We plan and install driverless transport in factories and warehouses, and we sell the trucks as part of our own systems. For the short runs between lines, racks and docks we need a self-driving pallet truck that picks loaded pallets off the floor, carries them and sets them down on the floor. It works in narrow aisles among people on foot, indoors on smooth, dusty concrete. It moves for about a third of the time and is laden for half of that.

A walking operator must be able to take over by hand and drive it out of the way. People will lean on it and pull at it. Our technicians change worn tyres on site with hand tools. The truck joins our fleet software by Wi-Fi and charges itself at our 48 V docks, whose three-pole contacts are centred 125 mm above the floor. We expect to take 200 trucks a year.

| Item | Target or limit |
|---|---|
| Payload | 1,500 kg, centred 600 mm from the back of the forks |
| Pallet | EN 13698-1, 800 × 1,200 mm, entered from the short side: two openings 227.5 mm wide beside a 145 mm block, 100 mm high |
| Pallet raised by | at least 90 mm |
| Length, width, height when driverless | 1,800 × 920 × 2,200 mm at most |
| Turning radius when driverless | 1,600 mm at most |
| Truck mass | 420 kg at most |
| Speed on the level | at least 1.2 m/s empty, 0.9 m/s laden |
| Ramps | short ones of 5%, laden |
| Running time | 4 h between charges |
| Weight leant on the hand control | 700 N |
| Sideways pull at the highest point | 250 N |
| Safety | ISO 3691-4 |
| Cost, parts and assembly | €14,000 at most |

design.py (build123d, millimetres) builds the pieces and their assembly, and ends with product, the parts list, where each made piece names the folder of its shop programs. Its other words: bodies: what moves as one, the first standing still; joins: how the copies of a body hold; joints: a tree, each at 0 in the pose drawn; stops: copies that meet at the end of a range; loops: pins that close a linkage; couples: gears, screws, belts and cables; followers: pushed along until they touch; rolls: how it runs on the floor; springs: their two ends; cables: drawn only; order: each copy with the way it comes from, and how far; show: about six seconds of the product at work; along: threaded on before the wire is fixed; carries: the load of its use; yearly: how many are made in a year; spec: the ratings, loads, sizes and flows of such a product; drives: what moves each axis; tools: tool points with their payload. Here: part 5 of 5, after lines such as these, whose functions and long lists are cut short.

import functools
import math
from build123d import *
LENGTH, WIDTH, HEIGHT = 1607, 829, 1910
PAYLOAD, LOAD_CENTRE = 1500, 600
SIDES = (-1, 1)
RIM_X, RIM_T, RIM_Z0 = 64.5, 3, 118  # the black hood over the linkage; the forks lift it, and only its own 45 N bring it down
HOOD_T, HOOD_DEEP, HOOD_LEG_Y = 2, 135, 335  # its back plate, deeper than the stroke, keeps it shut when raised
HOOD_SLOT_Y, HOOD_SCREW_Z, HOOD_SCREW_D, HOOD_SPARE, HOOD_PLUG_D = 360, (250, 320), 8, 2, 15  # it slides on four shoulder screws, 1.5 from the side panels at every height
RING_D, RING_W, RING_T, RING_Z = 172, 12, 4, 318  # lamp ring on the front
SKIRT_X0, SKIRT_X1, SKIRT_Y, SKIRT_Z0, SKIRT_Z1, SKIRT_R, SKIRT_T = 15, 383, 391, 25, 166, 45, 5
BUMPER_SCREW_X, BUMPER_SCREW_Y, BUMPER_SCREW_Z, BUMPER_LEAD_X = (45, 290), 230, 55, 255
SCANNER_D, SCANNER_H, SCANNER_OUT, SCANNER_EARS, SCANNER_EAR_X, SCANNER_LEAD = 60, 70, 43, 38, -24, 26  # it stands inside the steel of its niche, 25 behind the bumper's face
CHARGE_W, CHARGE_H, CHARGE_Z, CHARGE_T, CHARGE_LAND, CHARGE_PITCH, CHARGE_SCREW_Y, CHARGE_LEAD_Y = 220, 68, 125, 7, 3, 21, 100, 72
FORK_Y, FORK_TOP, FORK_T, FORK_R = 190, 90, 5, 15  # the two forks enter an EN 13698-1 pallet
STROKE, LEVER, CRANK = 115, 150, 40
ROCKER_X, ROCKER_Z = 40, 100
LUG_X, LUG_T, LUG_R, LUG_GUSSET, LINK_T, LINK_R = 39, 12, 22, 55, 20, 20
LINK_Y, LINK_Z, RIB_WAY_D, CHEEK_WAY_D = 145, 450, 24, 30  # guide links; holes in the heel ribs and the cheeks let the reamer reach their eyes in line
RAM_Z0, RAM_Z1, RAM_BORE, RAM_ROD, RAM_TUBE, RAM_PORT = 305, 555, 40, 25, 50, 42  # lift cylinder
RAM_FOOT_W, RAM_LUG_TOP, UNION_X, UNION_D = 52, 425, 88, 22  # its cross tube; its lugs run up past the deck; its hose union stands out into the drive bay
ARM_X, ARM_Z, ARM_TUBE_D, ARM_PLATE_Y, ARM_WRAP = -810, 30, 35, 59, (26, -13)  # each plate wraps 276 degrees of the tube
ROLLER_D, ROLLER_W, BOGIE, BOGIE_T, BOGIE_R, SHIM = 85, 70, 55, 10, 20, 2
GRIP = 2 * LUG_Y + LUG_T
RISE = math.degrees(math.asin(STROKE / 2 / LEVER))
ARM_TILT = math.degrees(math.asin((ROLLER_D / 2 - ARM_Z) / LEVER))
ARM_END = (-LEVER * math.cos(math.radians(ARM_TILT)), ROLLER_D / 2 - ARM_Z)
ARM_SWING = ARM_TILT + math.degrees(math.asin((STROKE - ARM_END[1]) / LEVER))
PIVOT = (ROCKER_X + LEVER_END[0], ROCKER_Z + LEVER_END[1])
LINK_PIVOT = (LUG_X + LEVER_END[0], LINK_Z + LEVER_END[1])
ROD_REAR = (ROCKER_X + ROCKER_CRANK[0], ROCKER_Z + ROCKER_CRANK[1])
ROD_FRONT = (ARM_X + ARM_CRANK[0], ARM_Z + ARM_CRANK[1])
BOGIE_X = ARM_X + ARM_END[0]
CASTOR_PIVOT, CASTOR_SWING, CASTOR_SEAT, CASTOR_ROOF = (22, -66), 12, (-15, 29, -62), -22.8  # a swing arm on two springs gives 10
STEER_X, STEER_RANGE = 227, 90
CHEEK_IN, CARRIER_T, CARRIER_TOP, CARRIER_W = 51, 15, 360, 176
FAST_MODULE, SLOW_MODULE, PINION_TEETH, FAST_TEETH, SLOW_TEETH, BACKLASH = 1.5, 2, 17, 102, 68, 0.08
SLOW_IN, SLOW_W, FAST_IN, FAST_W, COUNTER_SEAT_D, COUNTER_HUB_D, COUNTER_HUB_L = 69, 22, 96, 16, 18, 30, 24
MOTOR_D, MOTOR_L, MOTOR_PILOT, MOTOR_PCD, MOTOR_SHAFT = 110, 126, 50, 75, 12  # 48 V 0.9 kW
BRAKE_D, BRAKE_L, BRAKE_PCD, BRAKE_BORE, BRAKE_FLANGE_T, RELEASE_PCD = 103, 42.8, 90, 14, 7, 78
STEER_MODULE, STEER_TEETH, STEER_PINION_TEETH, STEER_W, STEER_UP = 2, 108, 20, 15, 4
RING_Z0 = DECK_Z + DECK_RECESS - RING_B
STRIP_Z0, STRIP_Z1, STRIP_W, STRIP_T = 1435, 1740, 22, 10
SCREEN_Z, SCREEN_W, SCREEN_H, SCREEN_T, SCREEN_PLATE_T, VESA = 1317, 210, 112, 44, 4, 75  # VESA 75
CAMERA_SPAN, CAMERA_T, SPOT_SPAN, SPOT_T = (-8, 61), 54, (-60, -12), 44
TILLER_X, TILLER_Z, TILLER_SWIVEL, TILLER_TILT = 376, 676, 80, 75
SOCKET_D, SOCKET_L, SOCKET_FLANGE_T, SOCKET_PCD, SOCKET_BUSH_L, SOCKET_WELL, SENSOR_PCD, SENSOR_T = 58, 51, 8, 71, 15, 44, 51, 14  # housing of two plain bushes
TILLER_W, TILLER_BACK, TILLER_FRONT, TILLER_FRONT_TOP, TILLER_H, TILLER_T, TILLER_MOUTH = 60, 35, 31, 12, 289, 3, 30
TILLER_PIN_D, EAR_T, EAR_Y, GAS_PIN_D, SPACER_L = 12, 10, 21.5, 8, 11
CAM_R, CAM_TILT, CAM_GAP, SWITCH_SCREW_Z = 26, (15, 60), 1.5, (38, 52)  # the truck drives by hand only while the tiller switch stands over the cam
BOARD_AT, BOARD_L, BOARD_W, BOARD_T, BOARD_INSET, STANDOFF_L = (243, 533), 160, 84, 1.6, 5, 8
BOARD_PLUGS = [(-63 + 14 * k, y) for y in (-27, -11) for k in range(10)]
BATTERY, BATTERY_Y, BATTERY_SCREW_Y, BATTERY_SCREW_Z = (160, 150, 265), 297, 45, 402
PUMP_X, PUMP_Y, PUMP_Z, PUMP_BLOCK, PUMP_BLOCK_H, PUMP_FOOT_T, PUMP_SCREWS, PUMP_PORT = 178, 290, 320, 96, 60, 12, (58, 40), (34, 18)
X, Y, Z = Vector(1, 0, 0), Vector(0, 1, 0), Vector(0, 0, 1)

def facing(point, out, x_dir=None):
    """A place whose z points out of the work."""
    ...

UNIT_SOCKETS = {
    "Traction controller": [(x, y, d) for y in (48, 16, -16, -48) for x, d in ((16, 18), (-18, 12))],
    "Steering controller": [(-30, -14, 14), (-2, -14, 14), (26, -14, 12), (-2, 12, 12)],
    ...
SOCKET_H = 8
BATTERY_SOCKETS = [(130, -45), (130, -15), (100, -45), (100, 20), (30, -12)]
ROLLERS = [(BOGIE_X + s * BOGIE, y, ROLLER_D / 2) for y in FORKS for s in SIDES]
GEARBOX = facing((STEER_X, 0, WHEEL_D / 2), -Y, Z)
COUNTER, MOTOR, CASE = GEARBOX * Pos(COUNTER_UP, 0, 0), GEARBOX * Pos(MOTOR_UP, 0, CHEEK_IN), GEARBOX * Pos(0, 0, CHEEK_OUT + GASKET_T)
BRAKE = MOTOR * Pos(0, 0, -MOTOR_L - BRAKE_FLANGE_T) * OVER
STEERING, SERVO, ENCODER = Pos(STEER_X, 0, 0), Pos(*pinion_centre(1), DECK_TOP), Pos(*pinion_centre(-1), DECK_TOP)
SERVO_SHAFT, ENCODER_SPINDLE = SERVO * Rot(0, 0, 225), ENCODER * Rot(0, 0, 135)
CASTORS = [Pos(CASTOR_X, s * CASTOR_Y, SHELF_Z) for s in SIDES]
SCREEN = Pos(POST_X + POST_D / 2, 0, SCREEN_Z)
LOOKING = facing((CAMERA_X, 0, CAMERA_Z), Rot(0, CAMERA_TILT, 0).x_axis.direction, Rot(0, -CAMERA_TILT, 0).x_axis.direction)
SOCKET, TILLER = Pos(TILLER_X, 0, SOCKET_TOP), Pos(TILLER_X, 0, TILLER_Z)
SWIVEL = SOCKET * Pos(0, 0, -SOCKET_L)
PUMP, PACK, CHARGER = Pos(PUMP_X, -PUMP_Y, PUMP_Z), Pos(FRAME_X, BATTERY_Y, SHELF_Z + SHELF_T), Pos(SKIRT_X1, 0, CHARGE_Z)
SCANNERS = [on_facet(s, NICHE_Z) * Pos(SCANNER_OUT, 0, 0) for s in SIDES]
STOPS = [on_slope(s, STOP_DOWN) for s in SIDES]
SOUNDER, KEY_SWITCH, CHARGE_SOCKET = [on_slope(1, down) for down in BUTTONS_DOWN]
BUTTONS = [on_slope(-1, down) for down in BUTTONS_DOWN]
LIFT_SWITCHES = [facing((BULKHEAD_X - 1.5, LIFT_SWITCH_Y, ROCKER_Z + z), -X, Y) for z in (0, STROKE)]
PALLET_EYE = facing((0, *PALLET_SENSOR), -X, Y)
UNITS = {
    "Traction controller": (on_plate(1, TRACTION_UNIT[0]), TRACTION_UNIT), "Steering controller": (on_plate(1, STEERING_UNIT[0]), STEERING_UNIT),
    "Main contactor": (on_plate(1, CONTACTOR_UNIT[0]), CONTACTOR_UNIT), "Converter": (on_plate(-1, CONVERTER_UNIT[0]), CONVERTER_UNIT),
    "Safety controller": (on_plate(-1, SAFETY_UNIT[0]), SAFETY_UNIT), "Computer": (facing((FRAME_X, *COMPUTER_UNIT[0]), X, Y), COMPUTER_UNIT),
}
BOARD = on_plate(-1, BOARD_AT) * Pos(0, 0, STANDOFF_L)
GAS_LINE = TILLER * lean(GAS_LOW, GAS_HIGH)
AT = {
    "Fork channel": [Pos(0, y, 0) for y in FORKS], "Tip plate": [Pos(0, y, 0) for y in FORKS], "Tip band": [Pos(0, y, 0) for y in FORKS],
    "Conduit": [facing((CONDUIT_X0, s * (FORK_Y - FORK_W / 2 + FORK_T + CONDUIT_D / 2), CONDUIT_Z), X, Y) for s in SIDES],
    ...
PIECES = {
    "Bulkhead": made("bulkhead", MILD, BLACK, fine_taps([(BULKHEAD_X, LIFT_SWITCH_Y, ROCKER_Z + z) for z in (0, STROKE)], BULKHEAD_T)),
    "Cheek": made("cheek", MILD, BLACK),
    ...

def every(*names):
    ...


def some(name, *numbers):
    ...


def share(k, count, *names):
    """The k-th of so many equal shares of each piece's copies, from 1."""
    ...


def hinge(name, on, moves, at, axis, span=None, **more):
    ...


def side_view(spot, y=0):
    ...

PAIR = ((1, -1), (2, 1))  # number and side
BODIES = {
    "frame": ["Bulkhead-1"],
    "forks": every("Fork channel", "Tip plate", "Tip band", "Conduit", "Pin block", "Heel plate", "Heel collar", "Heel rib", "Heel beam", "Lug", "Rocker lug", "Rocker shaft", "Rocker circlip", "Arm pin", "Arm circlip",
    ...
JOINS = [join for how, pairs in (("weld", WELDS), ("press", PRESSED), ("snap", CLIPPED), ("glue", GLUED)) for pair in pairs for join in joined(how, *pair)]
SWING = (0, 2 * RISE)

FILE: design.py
JOINTS = [
    hinge("steering", "frame", "carrier", STEERING.position + Z * RING_Z0, Z, (-STEER_RANGE, STEER_RANGE)),  # the controller's range; the stop pins meet half a degree further on
    hinge("traction", "carrier", "drive wheel", GEARBOX.position, Y),
    hinge("countershaft", "carrier", "countershaft", COUNTER.position - Y * FAST_IN, Y),
    hinge("rotor", "carrier", "rotor", MOTOR.position, Y),
    hinge("steering pinion", "frame", "steering pinion", SERVO.position, Z),
    hinge("encoder pinion", "frame", "encoder pinion", ENCODER.position, Z),
    hinge("barrel", "frame", "barrel", (LUG_X, 0, RAM_Z0), -Y, (0, 3)),
    {"name": "lift", "type": "slide", "on": "barrel", "moves": "ram", "at": [LUG_X, 0, RAM_Z0 + 100], "axis": list(Z), "range": [0, STROKE]},
    hinge("rocker", "frame", "rocker", side_view(PIVOT), Y, SWING),
    hinge("forks", "rocker", "forks", (ROCKER_X, 0, ROCKER_Z), -Y, SWING),
    {"name": "hood", "type": "slide", "on": "frame", "moves": "hood", "at": [RIM_X - HOOD_T / 2, HOOD_SLOT_Y, sum(HOOD_SCREW_Z) / 2], "axis": list(Z), "range": [0, STROKE + HOOD_SPARE]},
    *[hinge(f"link {k}", "frame", f"link {k}", side_view(LINK_PIVOT, s * LINK_Y), Y, SWING) for k, s in PAIR],
    *[hinge(f"rod {k}", "rocker", f"rod {k}", side_view(ROD_REAR, s * FORK_Y), -Y, (0, 2 * RISE + 1)) for k, s in PAIR],
    *[hinge(f"arm {k}", "forks", f"arm {k}", (ARM_X, s * FORK_Y, ARM_Z), -Y, (0, ARM_SWING + 1)) for k, s in PAIR],
    # The bogies rock freely on their pins; their range is what a level floor asks of them as the forks rise
    *[hinge(f"bogie {k}", f"arm {k}", f"bogie {k}", (BOGIE_X, s * FORK_Y, ROLLER_D / 2), Y, (0, ARM_SWING), holds_by="load", after={"lift": STROKE}) for k, s in PAIR],
    *[hinge(f"roller {k + 1}", f"bogie {k // 2 + 1}", f"roller {k + 1}", roller, Y) for k, roller in enumerate(ROLLERS)],
    *[hinge(f"castor {k}", "frame", f"castor {k}", CASTORS[k - 1].position - Z * 18, Z) for k, _ in PAIR],
    *[hinge(f"castor arm {k}", f"castor {k}", f"castor arm {k}", (CASTORS[k - 1] * Pos(CASTOR_PIVOT[0], 0, CASTOR_PIVOT[1])).position, Y, (0, CASTOR_SWING)) for k, _ in PAIR],
    *[hinge(f"castor wheel {k}", f"castor arm {k}", f"castor wheel {k}", AT["Castor wheel"][k - 1].position, Y) for k, _ in PAIR],
    hinge("tiller swivel", "frame", "spindle", SOCKET.position, Z, (-TILLER_SWIVEL, TILLER_SWIVEL), holds_by=["Friction washer-1", "Tiller spindle-1"]),
    hinge("tiller", "spindle", "tiller", TILLER.position, Y, (0, TILLER_TILT), holds_by="hand"),  # let go, the gas spring stands it up against its stop
    hinge("gas rod", "spindle", "gas rod", GAS_LINE.position, Y, (0, TILLER_TILT)),
    {"name": "gas spring", "type": "slide", "on": "gas rod", "moves": "gas tube", "at": list(GAS_LINE.position + GAS_LINE.z_axis.direction * 80), "axis": list(-GAS_LINE.z_axis.direction), "range": [0, 30]},
]
LOOPS = [
    {"between": ["ram", "forks"], "at": [LUG_X, 0, RAM_Z1], "axis": list(Y)},
    *[{"between": [f"link {k}", "forks"], "at": [LUG_X, s * LINK_Y, LINK_Z], "axis": list(Y)} for k, s in PAIR],
    *[{"between": [f"rod {k}", f"arm {k}"], "at": side_view(ROD_FRONT, s * FORK_Y), "axis": list(Y)} for k, s in PAIR],
    {"between": ["gas tube", "tiller"], "at": list(AT["Gas tube"][0].position), "axis": list(Y)},
]


# ---------------------------------------------------------------- order of assembly

def put(copies, way=None, travel=40):
    copies = [copies] if isinstance(copies, str) and copies[0] == "@" else every(copies) if isinstance(copies, str) else copies
    return {"put": copies, **({"from": list(way), "travel": travel} if way else {})}


def thread(copies, *path):
    return {"put": every(copies) if isinstance(copies, str) else copies, "path": [list(move) for move in path]}


def group(name, way, travel, *steps):
    return [{"group": name, "steps": list(steps)}, put("@" + name, way, travel)]


def axial(copies, travel=40, sense=1):
    """Each copy comes along its own axis; those that come the same way share a step."""
    steps = {}
    for copy in every(copies) if isinstance(copies, str) else copies:
        name, number = copy.rsplit("-", 1)
        way = AT[name][int(number) - 1].z_axis.direction * sense
        steps.setdefault(tuple(round(v, 6) + 0 for v in way), []).append(copy)
    return [put(copies, way, travel) for way, copies in steps.items()]


def from_sides(copies, travel=40, sense=1):
    """The first half comes from the near side, the rest from the far side."""
    copies = every(copies) if isinstance(copies, str) else copies
    return [put(copies[:len(copies) // 2], Y * -sense, travel), put(copies[len(copies) // 2:], Y * sense, travel)]


def pinning(pins, clips, travel=60):
    return [*axial(pins, travel), *axial(clips, 8, -1)]


def inside(name, number, draw, *way_out):
    """A copy that is drawn out along its axis, and then taken out of the frame."""
    return thread(some(name, number), AT[name][number - 1].z_axis.direction * draw, *way_out)


def bearing(name, k, way, travel=40):
    return put(some(f"{name} inner", k) + some(f"{name} outer", k), way, travel)


def keys(name):
    return [put(some(name, k), Z * -s, 20) for k, s in PAIR]

def wheel_arm(k):
    mine = lambda name: share(k, 2, name)
    rollers = [step for n in (2 * k - 1, 2 * k) for step in group(f"roller {n}", Y, 100, put(some("Load roller", n)), bearing("Roller bearing", 2 * n - 1, -Y), bearing("Roller bearing", 2 * n, Y))]
    bogie = group(f"bogie {k}", -Z, 100, put(mine("Bogie plate")[:1]), put(mine("Roller shim")[::2], Y), *rollers, put(mine("Roller shim")[1::2], Y), put(mine("Bogie plate")[1:], Y),
                  *axial(mine("Bogie bush")), *pinning(mine("Roller axle"), mine("Roller circlip"), 110))
    ends = [step for n in (2 * k - 1, 2 * k) for step in group(f"rod end {n}", -AT["Rod eye"][n - 1].z_axis.direction, 50, put(some("Rod eye", n)), put(some("Rod bush", n), Y), *axial(some("Rod nut", n), 50))]
    return group(f"wheel arm {k}", -Z, 120, put(mine("Arm tube")), *from_sides(mine("Arm crank"), 100), *from_sides(mine("Arm plate")), *from_sides(mine("Arm bush")), *bogie, put(mine("Bogie shim")[:2], -Z, 60),
                 put(mine("Bogie shim")[2:], -Z, 60), *pinning(mine("Bogie pin"), mine("Bogie circlip"), 150),
                 *group(f"rod {k}", Z, 60, put(mine("Push rod")), *ends), put(share(k, 4, "Rod shim"), Z), *pinning(some("Rod pin", k), some("Rod circlip", k)))


def panel_switch(name, k, head):
    out = AT[f"{name} body"][k - 1].z_axis.direction
    return [put(some(f"{name} body", k) + some(f"{name} {head}", k), out), put(some(f"{name} nut", k), -out), put(some(f"{name} contacts", k), -out)]


def units(*names):
    return [step for name in names for step in (*axial(name), *axial(share(list(UNITS).index(name) + 1, len(UNITS), "Unit screw")))]


LOOM_WAYS = [(3, Z * -300), *[(n, Z * 480) for n in (4, 5, 6, 7)]]
DRIVE_FRAME = [
    put("Bulkhead"), put("Cheek", X, 320), put("Deck frame", X, 320), put("Link post", Z, 220), *from_sides("Shelf", 220), put("Foot plate", -Z), put("Cylinder lug", -X), put("Skirt", X, 400),
    put("Scanner niche", Z, 540), *from_sides("Cheek bush", 30),
    *group("deck", X, 320, put("Deck"), put(some("Steering stop", 2, 3), Z)), *axial("Deck washer", 220), *axial("Deck screw", 220), *axial("Grommet"), *axial(some("Cable bush", 4, 5), 15),
    {"put": every("Window edging"), "in_place": "opened"}, put("Loom ring", Z, 220), put(some("Loom clip", 1), -Z, 300), put(some("Loom clip", 2, 3, 4, 5), Z, 480), *axial(some("Loom screw", 1, 2), 220), *[inside("Loom screw", n, 20, way) for n, way in LOOM_WAYS],
]
FORK_FRAME = group(
    "fork frame", -X, 260, put("Heel plate"), put("Heel collar", X), put("Fork channel", -X), put("Tip plate", -X), put("Tip band", -Z), put("Conduit", -Z, 70), put("Pin block", -Z, 70),
    put("Lug", X), put("Heel rib", X, 60), put("Heel beam", X, 60), put("Rocker lug", X, 130), put("Slide pad", Z), *axial("Cable clip"), *axial("Clip screw"),
    put("Tip sensor", -Z, 60), *axial("Tip sensor screw"), put("Pallet sensor", X), put("Pallet sensor nut", X), *wheel_arm(1), *wheel_arm(2), *pinning("Arm pin", "Arm circlip", 190),
    *group("rocker", X + Z / 4, 80, put("Rocker tube"), *from_sides(some("Rocker plate", 1, 3), 110), *from_sides(some("Rocker plate", 2, 4), 80), *from_sides("Rocker bush")),
    put("Rocker shaft", Y, 690), *from_sides("Rocker circlip", 8), put(share(2, 2, "Rod shim"), -Z, 70), *pinning(some("Rod pin", 3, 4), some("Rod circlip", 3, 4)),
    *[step for k, _ in PAIR for step in group(f"guide link {k}", X, 60, put(some("Guide link", k)), put(share(k, 2, "Link bush"), Y))], put(share(1, 3, "Link shim"), X),
    *axial(some("Link pin", 1, 2), 60), *axial(some("Keeper screw", 1, 2)))
DRIVE_UNIT = group(  # the last bearing of each shaft is pressed on while an anvil reaches its other end; wheel and outer plate come off again without opening the gear case
    "drive unit", -Z, 420, put("Carrier top"), *[step for k, _ in PAIR for step in group(f"web {k}", -Z, 40, put(some("Carrier web", k)), *axial(share(k, 2, "Web dowel")))], *axial("Top screw"),
    put("Gear plate", -Y), *axial(share(1, 2, "Web screw")), put("Case dowel", -Y), put(some("Bearing seat", 1), -Y), *axial(share(1, 2, "Seat screw")),
    *group("axle", Y, 160, put("Drive axle"), bearing("Axle bearing", 1, -Y, 70), *keys("Hub key")), put(some("Spacer sleeve", 2), -Y, 60), put("Shaft seal", -Y, 50),
    *group("motor", Y, 190, put(every("Traction stator", "Traction rotor")), put(every("Motor key", "Brake key"), Z), put("Motor pinion", -Y), put("Motor circlip", -Y, 8),
           put(every("Brake flange", "Brake coil", "Brake disc"), Y), *axial("Brake screw", 70)),
    *axial("Motor screw"), *keys("Output key"), *group("countershaft", -Y, 70, put("Countershaft"), bearing("Counter bearing", 1, Y), *keys("Counter key")),
    put("Output gear", -Y, 70), put(some("Axle circlip", 1), -Y, 8), put("Counter gear", -Y), put("Counter shim", -Y), bearing("Counter bearing", 2, -Y), put("Counter cap", Y),
    *group("wheel", Y, 110, put("Wheel hub"), put("Drive tyre", Y, 110)), put(some("Spacer sleeve", 1), Y, 60), bearing("Axle bearing", 2, Y), put(some("Axle circlip", 2), Y, 20),
    put("Case gasket", -Y, 80), put("Gear case", -Y, 80), *axial("Case screw", 60), put("Steering dowel", Z), put("Steering gear", Z), put(some("Steering stop", 1), Z),
    *group("outer plate", Y, 80, put("Outer plate"), put(some("Bearing seat", 2), Y), *axial(share(2, 2, "Seat screw")), put("End cap", Y)), *axial(share(2, 2, "Web screw")))
STEERING_DRIVE = [
    *group("servo", Z, 260, put(every("Steering servo", "Steering shaft")), put("Steering key", SERVO_SHAFT.x_axis.direction), put("Steering pinion", -Z), put("Steering circlip", -Z, 8)),
    *group("encoder", Z, 260, put(every("Steering encoder", "Encoder shaft")), put("Encoder key", ENCODER_SPINDLE.x_axis.direction), put("Encoder pinion", -Z), put("Encoder circlip", -Z, 8)), *axial("Servo screw", 200),
]
TILLER_UNIT = group(
    "tiller unit", Z, 80, put("Tie bar"), put("Tiller bridge", Z), put("Tiller socket", Z, 60), *axial("Socket screw"),
    put(some("Swivel bush", 1), Z), put(some("Swivel bush", 2), -Z), put("Friction washer", Z), put("Swivel stop", Z),
    *group("spindle", Z, 90, put("Tiller spindle"), put("Tiller ear", Z), *from_sides("Ear bush"), *axial(some("Cable bush", 3), 60)),
    put("Thrust washer", -Z), put(some("Swivel shim", 1), -Z), put("Wave spring", -Z), put(some("Swivel shim", 2), -Z), put("Spindle circlip", -Z),
    put(every("Swivel sensor", "Swivel rotor"), -Z), *axial("Swivel screw"), *axial("Swivel set screw"),
    put(every("Gas tube", "Gas rod"), Z, 60), put(some("Spring spacer", 1, 2), X), put("Spring dowel", Y, 60), *group("tiller arm", Z, 240, put("Tiller arm"), put("Tiller front", X), put("Tiller switch", -Z, 100), *axial("Switch screw")),
    put(some("Spring spacer", 3, 5), Z, 160), put(some("Spring spacer", 4, 6), Z, 160), *pinning("Spring pin", "Spring circlip", 70), *pinning("Tiller pin", "Tiller circlip", 70),
    put(every("Tiller head", "Belly button", "Thumbwheel"), Z, 60), *axial("Head screw"))
MAST = group(
    "mast", Z, 40, put("Mast foot"), put("Mast post", Z), put("Mast rung", X, 60), put(some("Mast gusset", 1), -X), put(some("Mast gusset", 2), X), put("Screen plate", X), put("Crown plate", Z), put("Head box", Z),
    put("Head lid", Z), put("Lidar guard", Z), put("Lidar", Z, 110), *axial("Lidar screw", 70), put("Camera bracket", X), *axial("Bracket screw", 100), *axial(some("Cable bush", 1, 2), 100),
    put(every("Depth camera"), LOOKING.z_axis.direction, 80), put(every("Spot lamp", "Spot lens"), LOOKING.z_axis.direction, 80), *axial("Camera screw"),
    put(every("Screen case", "Screen glass"), X), *axial("Screen screw", 60), *from_sides("Light strip"), *axial("Strip screw"))
ELECTRICS = [
    thread("Lift switch", X * 60, Z * -230), thread("Lift switch nut", X * 60, Z * -230), *units("Computer"),
    *group("logic plate", Z, 480, put("Logic plate"), *units("Converter", "Safety controller"), *axial("Standoff"), *axial("Interface board"), *axial("Board screw")),
    *group("power plate", Z, 480, put("Power plate"), *units("Traction controller", "Steering controller", "Main contactor")), *axial("Plate screw", 200),
]
COVERS = [
    put("Scanner", Z, 560), *axial("Scanner screw", 90), put("Bumper", X, 420), *axial("Bumper screw"), put(every("Charge holder", "Charge strip"), X), *axial("Charge screw"),
    *group("button panel", Z - Y, 90, put("Button panel"), *panel_switch("Stop", 1, "head"), *axial("Push button"), *axial("Button nut")),
    *group("key panel", Z + Y, 90, put("Key panel"), *panel_switch("Stop", 2, "head"), *panel_switch("Key switch", 1, "lock"), *axial("Sounder"), *axial("Sounder nut"),
           *axial("Charge socket"), *axial("Charge socket nut")), *axial("Panel screw"),
    *group("cover", X, 280, put("Front cover"), put("Lamp ring", X)), *axial("Cover washer"), *axial("Cover screw"),
]
PIN_WAYS = [(3, (X * 80, Z * 120)), (4, (Z * 160,)), (5, (Z * 160,)), (6, (Z * -200,)), (7, (Z * -200,))]
ORDER = [  # each weldment is stress relieved, has its eyes reamed and the threads for mast and tiller cut, and is coated before anything is fitted to it, and the cables go in before the covers; neither has a step
    *DRIVE_FRAME, put(every("Castor plate", "Castor fork", "Castor arm", "Castor spring", "Castor wheel"), -Z, 120), *axial("Castor screw", 110), put(every("Slewing outer", "Slewing inner"), -Z, 400), *axial("Ring screw", 400),
    put(every("Cylinder barrel", "Cylinder ram"), -X, 110), *axial("Cylinder pin", 90), *axial(some("Keeper screw", 8)), *FORK_FRAME,
    put(some("Link shim", 5, 6, 7, 8, 10, 12), Z, 480), put(some("Link shim", 9, 11), -Z, 200),
    *[inside(name, n, draw, *way) for n, way in PIN_WAYS for name, draw in (("Link pin", GRIP + 4), ("Keeper screw", 20))],
    *group("hood", Z, 520, put("Heel rim"), put("Hood back", X)), *axial("Hood screw", 90), *axial("Hole plug"),
    *ELECTRICS, *DRIVE_UNIT, *axial("Carrier screw", 260), *STEERING_DRIVE, *TILLER_UNIT, *axial("Tie screw"), *MAST, *axial("Mast screw"),
    thread("Power pack", Z * 35, Y * -220), *axial("Pump screw", 200), thread("Battery", Z * 50, Y * 200), *axial("Battery screw", 170), *COVERS,
]


# ---------------------------------------------------------------- cables

def socket(unit, k):
    place, (_, size) = UNITS[unit]
    return place * Pos(*UNIT_SOCKETS[unit][k - 1][:2], size[2] + SOCKET_H)


def safety(k):
    return socket("Safety controller", k)


def board_plug(k):
    return BOARD * Pos(*BOARD_PLUGS[k - 1], BOARD_T)


def battery_socket(k):
    return PACK * Pos(*BATTERY_SOCKETS[k - 1], BATTERY[2] + SOCKET_H)


def lead(place, point, way):
    return place * facing(point, way)


def cable(d, finish, start, end, *route, body="frame"):
    """From one socket to another; the start lies on a body, and a body's name in the route passes on to that one."""
    points, bodies = [start.position], [body]
    for step in (*route, tuple(end.position)):
        if isinstance(step, str):
            body = step
        else:
            points.append(Vector(step))
            bodies.append(body)
    ways = [start.z_axis.direction, *[(c - a).normalized() for a, c in zip(points, points[2:])], -end.z_axis.direction]
    return {"d": d, "finish": finish, "through": [[on, [round(v, 2) for v in point], [round(v, 3) for v in way]] for on, point, way in zip(bodies, points, ways)]}


POWER, SIGNAL, SAFE, HOSE = "#e0701a rubber", "grey rubber", "yellow rubber", "black rubber"
TERMINAL_X = MOTOR_D / 2 + 7
CABLES = [  # every lead that crosses the truck runs over the deck, through both loom rings
    # 48 V
    cable(11, POWER, lead(MOTOR, (TERMINAL_X, 0, 9 - CHEEK_IN), X), socket("Traction controller", 3),  # phases
          (227, -9, 385), "frame", (224, -9, 450), (217, -3, 513), (216, 26, 539), (223, 64, 532), (233, 98, 482), (235, 137, 459), (238, 203, 456), (246, 249, 417), (263, 298, 357), (275, 295, 319),
          body="carrier"),
    cable(12, POWER, battery_socket(4), socket("Main contactor", 3), (170, 323, 462), (165, 304, 502)),  # battery to contactor
    cable(12, POWER, socket("Main contactor", 1), socket("Traction controller", 1), (208, 307, 499), (220, 339, 453), (250, 339, 390), (277, 311, 349)),  # contactor to traction controller
    cable(11, POWER, lead(CHARGER, (-12, CHARGE_LEAD_Y + 10, 0), Y), battery_socket(2),  # charging strips
          (367, 163, 131), (360, 218, 134), (331, 269, 134), (315, 298, 148), (308, 312, 181), (305, 310, 229), (300, 330, 291), (294, 337, 347), (281, 327, 414), (264, 315, 443), (236, 298, 449),
          (213, 285, 430)),
    cable(7, POWER, lead(CHARGE_SOCKET, (0, 0, -24), -Z), battery_socket(5), (111, 296, 436)),  # charging socket
    cable(9, POWER, socket("Main contactor", 4), lead(PUMP, (8, 50, PUMP_BLOCK_H / 2 + 100), Z),  # pump
          (194, 282, 534), (215, 290, 517), (232, 275, 499), (246, 220, 468), (250, 159, 459), (249, 61, 461), (248, -35, 461), (250, -117, 462), (260, -200, 465), (252, -229, 477), (225, -243, 486),
          (197, -243, 476)),
    cable(7, POWER, socket("Main contactor", 5), socket("Steering controller", 1), (229, 289, 533), (288, 286, 521)),  # steering controller
    cable(8, POWER, socket("Steering controller", 2), lead(SERVO, (-40, 0, 125), -X),  # steering servo
          (285, 269, 505), (278, 272, 480), (272, 252, 463), (271, 166, 452), (264, 123, 467), (245, 101, 496), (251, 93, 527)),
    cable(6, POWER, battery_socket(3), socket("Converter", 3),  # converter
          (194, 240, 424), (233, 196, 436), (227, 97, 432), (249, -6, 436), (235, -109, 433), (232, -203, 433), (242, -243, 395), (246, -260, 301), (268, -275, 250)),
    # 24 V and signals
    cable(5, SIGNAL, lead(MOTOR, (TERMINAL_X, -7, -8 - CHEEK_IN), X), socket("Traction controller", 7),  # motor encoder
          (232, 8, 385), "frame", (229, 9, 445), (230, 19, 490), (244, 55, 500), (256, 97, 463), (258, 134, 442), (257, 205, 436), (256, 244, 397), (258, 272, 309), (274, 283, 255), body="carrier"),
    cable(5, SIGNAL, lead(ENCODER, (-40, 0, 44), -X), socket("Steering controller", 4), (255, -70, 460), (266, 39, 459), (265, 185, 450), (264, 251, 479), (277, 272, 522)),  # steering encoder
    cable(4, SIGNAL, lead(KEY_SWITCH, (-8, 0, -47), -Z), socket("Converter", 4),  # key switch
          (137, 239, 469), (213, 225, 446), (240, 201, 433), (239, 96, 429), (252, -18, 426), (235, -154, 430), (246, -202, 437), (289, -222, 442), (344, -249, 399), (348, -263, 322),
          (325, -271, 248)),
    cable(5, SIGNAL, socket("Converter", 1), safety(21), (277, -275, 274), (269, -281, 309)),  # supply of the safety controller
    cable(6, SIGNAL, socket("Converter", 2), board_plug(10), (320, -274, 279), (343, -269, 337), (346, -255, 427), (315, -240, 493)),  # supply of the board
    cable(6, SIGNAL, board_plug(17), socket("Computer", 1), (258, -252, 500), (244, -233, 466), (235, -139, 462), (203, -89, 481)),  # computer
    cable(4, SIGNAL, board_plug(9), socket("Traction controller", 2),  # CAN to the drives
          (283, -237, 483), (274, -205, 447), (269, -138, 442), (260, -67, 444), (275, 58, 439), (272, 192, 438), (301, 261, 404), (314, 284, 358)),
    cable(4, SIGNAL, board_plug(18), battery_socket(1),  # CAN to the battery
          (275, -242, 505), (261, -240, 469), (238, -202, 446), (232, -104, 443), (254, 8, 443), (246, 82, 443), (230, 183, 444), (219, 231, 432)),
    cable(6, SIGNAL, lead(AT["Lidar"][0], (0, 0, -36), -Z), socket("Computer", 5),  # lidar
          (149, 16, 1787), (126, 66, 1783), (115, 87, 1756), (113, 91, 1730), (115, 102, 1600), (114, 105, 1300), (114, 105, 700), (112, 105, 622), (97, 104, 571), (90, 105, 537), (106, 110, 507),
          (133, 107, 493), (153, 92, 495), (152, 70, 502)),
    cable(6, SIGNAL, lead(LOOKING, (22, 0, -CAMERA_T / 2), -Z), socket("Computer", 4),  # depth camera
          (249, 0, 1770), (222, -1, 1764), (200, 3, 1762), (129, 46, 1770), (109, 76, 1767), (102, 91, 1747), (103, 93, 1700), (103, 105, 1500), (104, 106, 1300), (104, 106, 700), (103, 104, 622),
          (83, 102, 548), (97, 105, 492), (137, 86, 474), (160, 52, 493)),
    cable(6, SIGNAL, lead(SCREEN, (SCREEN_PLATE_T, 0, 0), -X), socket("Computer", 2),  # screen
          (117, -6, 1317), (107, -24, 1317), (107, -78, 1318), (106, -101, 1295), (104, -105, 1200), (104, -105, 700), (103, -104, 622), (84, -103, 539), (98, -104, 488), (139, -84, 471),
          (159, -49, 491)),
    cable(4, SIGNAL, lead(LOOKING, (-36, 0, -SPOT_T / 2), -Z), board_plug(16),  # spot lamp
          (210, 1, 1733), (202, -2, 1750), (192, -15, 1761), (135, -66, 1764), (119, -85, 1755), (115, -92, 1735), (114, -95, 1500), (114, -95, 700), (112, -95, 622), (90, -99, 544), (116, -100, 491),
          (187, -99, 464), (237, -122, 462), (246, -205, 471), (250, -236, 496)),
    cable(4, SIGNAL, lead(AT["Light strip"][0], (0, 0, STRIP_Z0 + 30), -Y), board_plug(14),  # near light strip
          (111, -118, 1448), (114, -108, 1350), (114, -106, 700), (112, -106, 622), (92, -105, 557), (96, -105, 518), (135, -106, 475), (190, -105, 459), (226, -125, 456), (234, -174, 455),
          (231, -220, 474), (227, -235, 505)),
    cable(4, SIGNAL, lead(AT["Light strip"][1], (0, 0, STRIP_Z0 + 30), -Y), board_plug(15),  # far light strip
          (110, 118, 1448), (110, 97, 1350), (110, 94, 700), (109, 94, 622), (89, 98, 547), (103, 97, 488), (135, 67, 446), (157, -15, 436), (196, -78, 434), (230, -133, 447), (233, -208, 459),
          (235, -236, 499)),
    cable(4, SIGNAL, lead(SOUNDER, (0, 0, -34), -Z), board_plug(4),  # sounder
          (127, 222, 499), (185, 223, 473), (233, 203, 451), (240, 137, 452), (249, 11, 454), (244, -97, 451), (236, -206, 453), (227, -236, 482)),
    cable(6, SIGNAL, lead(TILLER, (-18, 0, TILLER_H - 48), -Z), board_plug(20),  # tiller head
          (352, 0, 830), (354, 0, 730), "spindle", (359, 0, 678), (371, 0, 654), (373, 0, 632), (373, 0, 566), "frame", (362, -7, 535), (323, -27, 518), (280, -59, 511), (269, -92, 486),
          (275, -134, 462), (279, -191, 464), (290, -233, 484), (300, -238, 508), body="tiller"),
    cable(4, SIGNAL, lead(SWIVEL, (-SOCKET_D / 2, 0, -SENSOR_T / 2), -X), board_plug(19), (298, -28, 566), (284, -77, 524), (269, -134, 464), (270, -204, 466), (283, -236, 498)),  # swivel encoder
    cable(4, SIGNAL, lead(PALLET_EYE, (0, 0, -40), -Z), board_plug(3),  # pallet sensor
          (54, -314, 121), (57, -311, 135), (46, -306, 148), (27, -302, 155), (17, -301, 166), (16, -300, 184), (16, -300, 202), (15, -299, 221), "frame", (26, -314, 274), (42, -308, 322),
          (71, -300, 330), (101, -295, 346), (114, -254, 417), (134, -239, 447), (192, -244, 493), body="forks"),
    cable(4, SIGNAL, lead(LIFT_SWITCHES[1], (0, 0, -40), -Z), board_plug(2),  # upper lift switch
          (119, -127, 222), (120, -130, 239), (91, -134, 270), (93, -140, 304), (106, -164, 330), (105, -208, 335), (113, -224, 365), (132, -224, 426), (161, -232, 466), (185, -235, 496)),
    cable(4, SIGNAL, lead(PUMP, (-10, 50, PUMP_BLOCK_H / 2 + 100), Z), board_plug(6), (187, -256, 487), (224, -254, 503)),  # pump relay
    cable(4, SIGNAL, lead(PUMP, (PUMP_BLOCK / 2 + 20, -24, 17), Z), board_plug(7), (243, -296, 383), (254, -252, 430), (260, -239, 490)),  # lowering valve
    cable(4, SIGNAL, lead(AT["Lamp ring"][0], ((RING_D - RING_W) / 2, 0, 0), -Z), board_plug(8),  # lamp ring
          (364, 76, 338), (370, 53, 405), (347, 15, 429), (276, -53, 424), (268, -119, 423), (270, -201, 442), (273, -237, 480)),
    cable(4, SIGNAL, lead(BUTTONS[1], (0, 0, -34), -Z), board_plug(12), (127, -265, 495), (178, -246, 520)),  # second push button
    cable(4, SIGNAL, lead(BUTTONS[2], (0, 0, -34), -Z), board_plug(11), (127, -287, 450), (165, -249, 503)),  # third push button
    # Stop circuit
    cable(5, SAFE, lead(STOPS[0], (19, 0, -39), X), safety(1), (161, -227, 567), (186, -244, 505), (230, -283, 451), (256, -286, 404)),  # near stop button
    cable(5, SAFE, lead(STOPS[1], (0, 10, -35), Y), safety(2),  # far stop button
          (125, 237, 538), (156, 225, 479), (204, 228, 462), (245, 215, 458), (249, 172, 447), (254, 68, 453), (254, -71, 443), (245, -192, 450), (266, -268, 424), (274, -278, 402)),
    cable(4, SAFE, lead(BUTTONS[0], (0, 0, -34), -Z), safety(6), (136, -240, 522), (201, -268, 495), (228, -292, 447), (249, -292, 385)),  # reset button
    cable(4, SAFE, lead(KEY_SWITCH, (8, 0, -47), -Z), safety(3),  # automatic or manual
          (140, 246, 468), (195, 231, 456), (238, 210, 441), (248, 165, 432), (250, 55, 432), (251, -77, 431), (249, -182, 434), (268, -258, 414), (283, -278, 399)),
    cable(4, SAFE, safety(5), board_plug(5), (325, -279, 399), (305, -277, 447), (255, -246, 493)),  # supply of the lowering valve and the pump relay
    cable(4, SAFE, safety(4), socket("Main contactor", 2),  # contactor coil
          (303, -275, 395), (288, -265, 410), (266, -190, 432), (259, -78, 429), (264, 30, 432), (264, 169, 433), (257, 235, 450), (229, 280, 480), (199, 284, 505)),
    cable(4, SAFE, safety(10), socket("Traction controller", 4),  # safe torque off
          (332, -279, 387), (322, -266, 415), (285, -215, 432), (270, -129, 432), (263, -58, 434), (279, 50, 431), (275, 186, 435), (301, 237, 415), (332, 274, 370), (324, 285, 322)),
    cable(4, SAFE, socket("Traction controller", 8), safety(19),  # brake output, to the relay contacts
          (306, 289, 263), (291, 277, 351), (251, 226, 436), (246, 171, 438), (240, 60, 440), (240, -62, 439), (244, -140, 443), (255, -223, 440), (297, -300, 405), (311, -305, 356)),
    cable(4, SAFE, lead(BRAKE, (BRAKE_D / 2 - 3, 10, 28), X), safety(17),  # brake coil, from the relay contacts
          (232, 98, 344), (221, 66, 340), (213, 40, 338), (210, 22, 348), (211, 14, 385), "frame", (211, 12, 445), (202, -12, 480), (210, -55, 469), (228, -127, 452), (229, -229, 449), (259, -300, 414),
          (274, -308, 358), body="carrier"),
    cable(4, SAFE, safety(20), socket("Traction controller", 5),  # emergency reverse
          (338, -290, 355), (331, -276, 415), (295, -214, 455), (279, -140, 442), (274, -60, 452), (276, 50, 450), (278, 140, 446), (290, 215, 440), (307, 292, 380), (289, 297, 292)),
    cable(5, SAFE, socket("Traction controller", 6), socket("Steering controller", 3), (306, 291, 295), (293, 297, 392), (261, 279, 488)),  # safe torque off and CAN to the steering controller
    cable(5, SAFE, safety(7), socket("Computer", 3), (279, -298, 394), (284, -260, 426), (267, -217, 447), (244, -114, 456), (183, -31, 500)),  # Ethernet to the computer
    cable(5, SAFE, lead(MOTOR, (TERMINAL_X, 7, -8 - CHEEK_IN), X), safety(8),  # speed
          (221, 8, 385), "frame", (219, 5, 445), (209, -12, 490), (209, -54, 492), (236, -128, 448), (247, -237, 443), (270, -280, 433), (296, -291, 393), body="carrier"),
    cable(5, SAFE, lead(ENCODER, (-40, 0, 24), -X), safety(9), (253, -110, 438), (262, -188, 436), (270, -257, 437), (290, -286, 423), (309, -288, 385)),  # steering angle
    cable(4, SAFE, lead(TILLER, (-18, -8, TILLER_H - 48), -Z), safety(14),  # belly button
          (352, -8, 830), (354, -7, 730), "spindle", (359, -6, 680), (374, -4, 654), (378, -4, 632), (378, -4, 566), "frame", (361, -17, 526), (289, -63, 505), (273, -93, 478), (277, -133, 456),
          (283, -241, 445), (305, -295, 411), (315, -296, 368), body="tiller"),
    cable(4, SAFE, lead(TILLER, (-6, EAR_Y, SWITCH_SCREW_Z[1]), -X), safety(15),  # tiller switch
          (358, 19, 723), (352, 14, 708), "spindle", (359, 7, 682), (374, 4, 654), (378, 4, 632), (378, 4, 566), "frame", (356, -6, 520), (289, -41, 505), (268, -74, 488), (275, -131, 450),
          (287, -226, 446), (317, -286, 415), (333, -292, 371), body="tiller"),
    cable(4, SAFE, lead(LIFT_SWITCHES[0], (0, 0, -40), -Z), safety(16),  # lower lift switch
          (128, -133, 125), (108, -143, 204), (87, -141, 291), (103, -161, 342), (103, -212, 347), (124, -236, 384), (215, -226, 386), (243, -264, 378), (254, -279, 353)),
    cable(4, SAFE, lead(AT["Tip sensor"][0], (28, 0, -12), X), safety(11),  # near tip sensor
          (-1068, -178, 74), (-1020, -124, 72), (-960, -117, 70), (-840, -117, 62), (-760, -117, 62), (-130, -117, 62), (-80, -117, 62), (-35, -129, 51), (-1, -140, 47), (17, -136, 64),
          (15, -118, 100), (16, -104, 140), (16, -100, 200), (16, -100, 270), (16, -100, 299), (16, -100, 324), "frame", (24, -72, 388), (44, -68, 430), (71, -70, 440), (160, -78, 430),
          (235, -126, 423), (237, -188, 440), (233, -256, 414), (259, -286, 378), body="forks"),
    cable(4, SAFE, lead(AT["Tip sensor"][1], (28, 0, -12), X), safety(12),  # far tip sensor
          (-1068, 178, 74), (-1020, 124, 72), (-960, 117, 70), (-840, 117, 62), (-760, 117, 62), (-130, 117, 62), (-80, 117, 62), (-35, 129, 51), (-1, 140, 47), (17, 136, 64), (15, 118, 100),
          (16, 104, 140), (16, 100, 200), (16, 100, 271), (16, 100, 299), (16, 100, 324), "frame", (24, 72, 388), (44, 68, 430), (71, 70, 440), (133, 42, 430), (167, -28, 424), (221, -97, 418),
          (244, -132, 427), (245, -240, 431), (262, -293, 404), (277, -297, 364), body="forks"),
    cable(5, SAFE, lead(SCANNERS[1], (-SCANNER_D / 2 - 10, 0, SCANNER_LEAD), -X), safety(13),  # far scanner
          (303, 315, 137), (307, 321, 182), (319, 311, 251), (342, 270, 353), (323, 239, 407), (275, 226, 433), (256, 173, 432), (261, 39, 427), (253, -117, 427), (262, -225, 432), (287, -294, 399),
          (300, -298, 367)),
    cable(5, SAFE, lead(SCANNERS[0], (-SCANNER_D / 2 - 10, 0, SCANNER_LEAD), -X), safety(18), (304, -312, 136), (311, -311, 215), (305, -294, 296)),  # near scanner
    cable(4, SAFE, facing((BUMPER_LEAD_X, -SKIRT_Y, BUMPER_SCREW_Z), Y), safety(22), (265, -341, 74), (284, -319, 127), (308, -316, 213), (288, -289, 302)),  # bumper
    # Hydraulics
    cable(13, HOSE, lead(PUMP, (-PUMP_BLOCK / 2 - 34, PUMP_PORT[0] + UNION_D / 2, PUMP_PORT[1]), Y), facing((UNION_X, -UNION_D / 2, RAM_Z0 + RAM_PORT), -Y),  # pressure hose, DN 6
          (96, -193, 337), (88, -100, 348), "barrel"),
]


def lifted(height, seconds):
    """The floor keeps the bogies level as the forks rise."""
    swing = round(ARM_TILT + math.degrees(math.asin((height - ARM_END[1]) / LEVER)), 3)
    return {"move": {"lift": height, "bogie 1": swing, "bogie 2": swing}, "seconds": seconds, "steady": True}


product = {
    "name": "Driverless low-lift pallet truck, 1500 kg",
    "yearly": 200,
    "pieces": PIECES, "bodies": BODIES, "joins": JOINS, "joints": JOINTS, "loops": LOOPS,
    "stops": [
        *[{"joint": "lift", "at": at, "between": ["Cylinder ram-1", "Cylinder barrel-1"]} for at in (0, STROKE)],
        *[{"joint": "tiller swivel", "at": s * TILLER_SWIVEL, "between": ["Tiller spindle-1", "Swivel stop-1"]} for s in SIDES],
        {"joint": "tiller", "at": 0, "between": ["Tiller arm-1", "Tiller spindle-1"]},
        {"joint": "tiller", "at": TILLER_TILT, "between": ["Tiller front-1", "Tiller ear-1"]},
        {"joint": "hood", "at": 0, "between": ["Heel rim-1", "Slide pad-1"]},
        {"joint": "hood", "at": STROKE + HOOD_SPARE, "between": ["Hood back-1", "Hood screw-1"]},
        *[{"joint": f"castor arm {k}", "at": at, "between": [f"Castor arm-{k}", f"Castor fork-{k}"]} for k, _ in PAIR for at in (0, CASTOR_SWING)],
    ],
    "followers": [{"joint": "hood", "between": ["Heel rim-1", "Slide pad-1", "Heel collar-1"], "toward": -1}],
    "springs": [{"copy": f"Castor spring-{n + 1}", "from": [f"castor arm {n // 2 + 1}", list(seat.position)], "to": [f"castor {n // 2 + 1}", list(seat.position + Z * (CASTOR_ROOF - CASTOR_SEAT[2]))]}
                for n, seat in enumerate(AT["Castor spring"])],
    "couples": [
        {"follows": "countershaft", "drive": "traction", "ratio": -SLOW_TEETH / PINION_TEETH, "between": ["Countershaft-1", "Output gear-1"]},
        {"follows": "rotor", "drive": "countershaft", "ratio": -FAST_TEETH / PINION_TEETH, "between": ["Motor pinion-1", "Counter gear-1"]},
        {"follows": "steering pinion", "drive": "steering", "ratio": -STEER_TEETH / STEER_PINION_TEETH, "between": ["Steering pinion-1", "Steering gear-1"]},
        {"follows": "encoder pinion", "drive": "steering", "ratio": -STEER_TEETH / STEER_PINION_TEETH, "between": ["Encoder pinion-1", "Steering gear-1"]},
    ],
    "rolls": {"along": list(X), "driven_by": "traction",
              "wheels": [["traction", "Drive tyre-1"], *[[f"roller {k}", f"Load roller-{k}"] for k in (1, 2, 3, 4)], *[[f"castor wheel {k}", f"Castor wheel-{k}"] for k, _ in PAIR]]},
    "drives": [
        {"joint": "traction", "by": ["Traction stator-1", "Traction rotor-1"], "rated": 65, "peak": 195, "speed": 750, "brake": True},
        {"joint": "steering", "by": ["Steering servo-1", "Steering shaft-1"], "rated": 115, "peak": 345, "speed": 83},
        {"joint": "lift", "by": ["Cylinder barrel-1", "Cylinder ram-1"], "rated": 20000, "peak": 21300, "speed": 20, "brake": True},  # no brake but the check valve holds the load
    ],
    "tools": [{"on": "Fork channel-1", "at": [-LOAD_CENTRE, 0, FORK_TOP], "payload_kg": PAYLOAD}],
    "carries": [{"on": every("Fork channel"), "newtons": round(PAYLOAD * 9.81)}],
    # Rails and what they feed:
    #   48 V, 23 Ah, fused 100 A: battery to main contactor, and through a fuse each to the traction controller (55 A peak), the steering controller (15 A) and the pump's relay (25 A).
    #   The charging strips feed the battery's charge port (46 A), and are dead until the battery has found its charger; a portable charger feeds it through the socket on the far panel (15 A).
    #   24 V, 10 A: battery, through its own 10 A fuse, to the converter, which the key switch turns on, and on to the safety controller and the interface board (5 A fuse), which feeds the computer.
    #   24 V safe, 0.9 A: from the board through two contacts of the safety controller's first relay and back; it alone feeds the lowering valve (0.67 A) and the coil of the pump's relay (0.2 A),
    #   and is live only while a lift or a lowering is asked for.
    #   24 V brake, 1 A: from the traction controller's brake output through two contacts of the safety controller's second relay, which it reads back, to the coil; no other lead reaches the brake.
    #   Traction controller: motor phases and motor encoder; the motor makes the service stops.  Steering controller: servo with its encoder, and the multi-turn steering encoder; it stops if the two disagree.
    #   Safety controller in: both stop buttons, bumper, both scanners, both tip sensors, belly button, tiller switch, lower lift switch, the key's two mode channels, reset button, speed and steering angle.
    #   Safety controller out: contactor coil, safe torque off of both controllers, the safe rail and the brake, so that a stop cuts all three drives, shuts the lowering valve and closes the brake
    #   whatever the traction controller does; emergency reverse; Ethernet to the computer.
    #   Automatic: speed, steering angle and the lower lift switch pick the scanners' fields. Forks down, it runs at 1.37 m/s behind a field of 1.3 m; forks raised, at 1 m/s behind one of 2.4 m:
    #   laden, down 5%, with the brake worn to 80% and 0.2 s to respond, it stops in 2.1 m. Forks first it is held to 0.3 m/s under the tip sensors;
    #   at the charger to 0.1 m/s, behind a field that reaches 0.15 m past the tiller and leaves out only the charger's post.
    #   Manual: the fields are muted, and it drives only while the tiller switch is over its cam: forks first at 1 m/s, tiller first at 0.6 m/s, or 0.4 with the forks raised, which stops it in 0.17 m.
    #   The belly button works the traction controller's emergency reverse: while it is pressed the truck backs away, forks first, and the safety controller stops it if it goes on toward the tiller.
    #   Interface board: light strips, lamp ring, spot lamp, sounder, pump relay and lowering valve out; two push buttons, upper lift switch, pallet sensor and the safe rail's state in; CAN to tiller head, swivel encoder and computer.
    #   Computer: lidar, depth camera and screen, each by one hybrid cable; CAN to the controllers and the battery.
    "cables": CABLES,
    "order": ORDER,
    "show": [
        {"move": {"traction": -330}, "seconds": 1.2},
        *[lifted(STROKE * k / 5, 0.28) for k in (1, 2, 3, 4, 5)],
        {"move": {"traction": 0}, "seconds": 1.2},
        {"move": {"steering": 60, "tiller swivel": 60, "tiller": 45}, "seconds": 1},
        {"move": {"steering": 0, "tiller swivel": 0, "tiller": 0}, "seconds": 0.8},
        *[lifted(STROKE * k / 5, 0.2) for k in (4, 3, 2, 1, 0)],
    ],
    "spec": {"size": [LENGTH, WIDTH, HEIGHT], "grams": 350000,
             "volts": 48, "watts": 1900, "run_hours": 4},
}
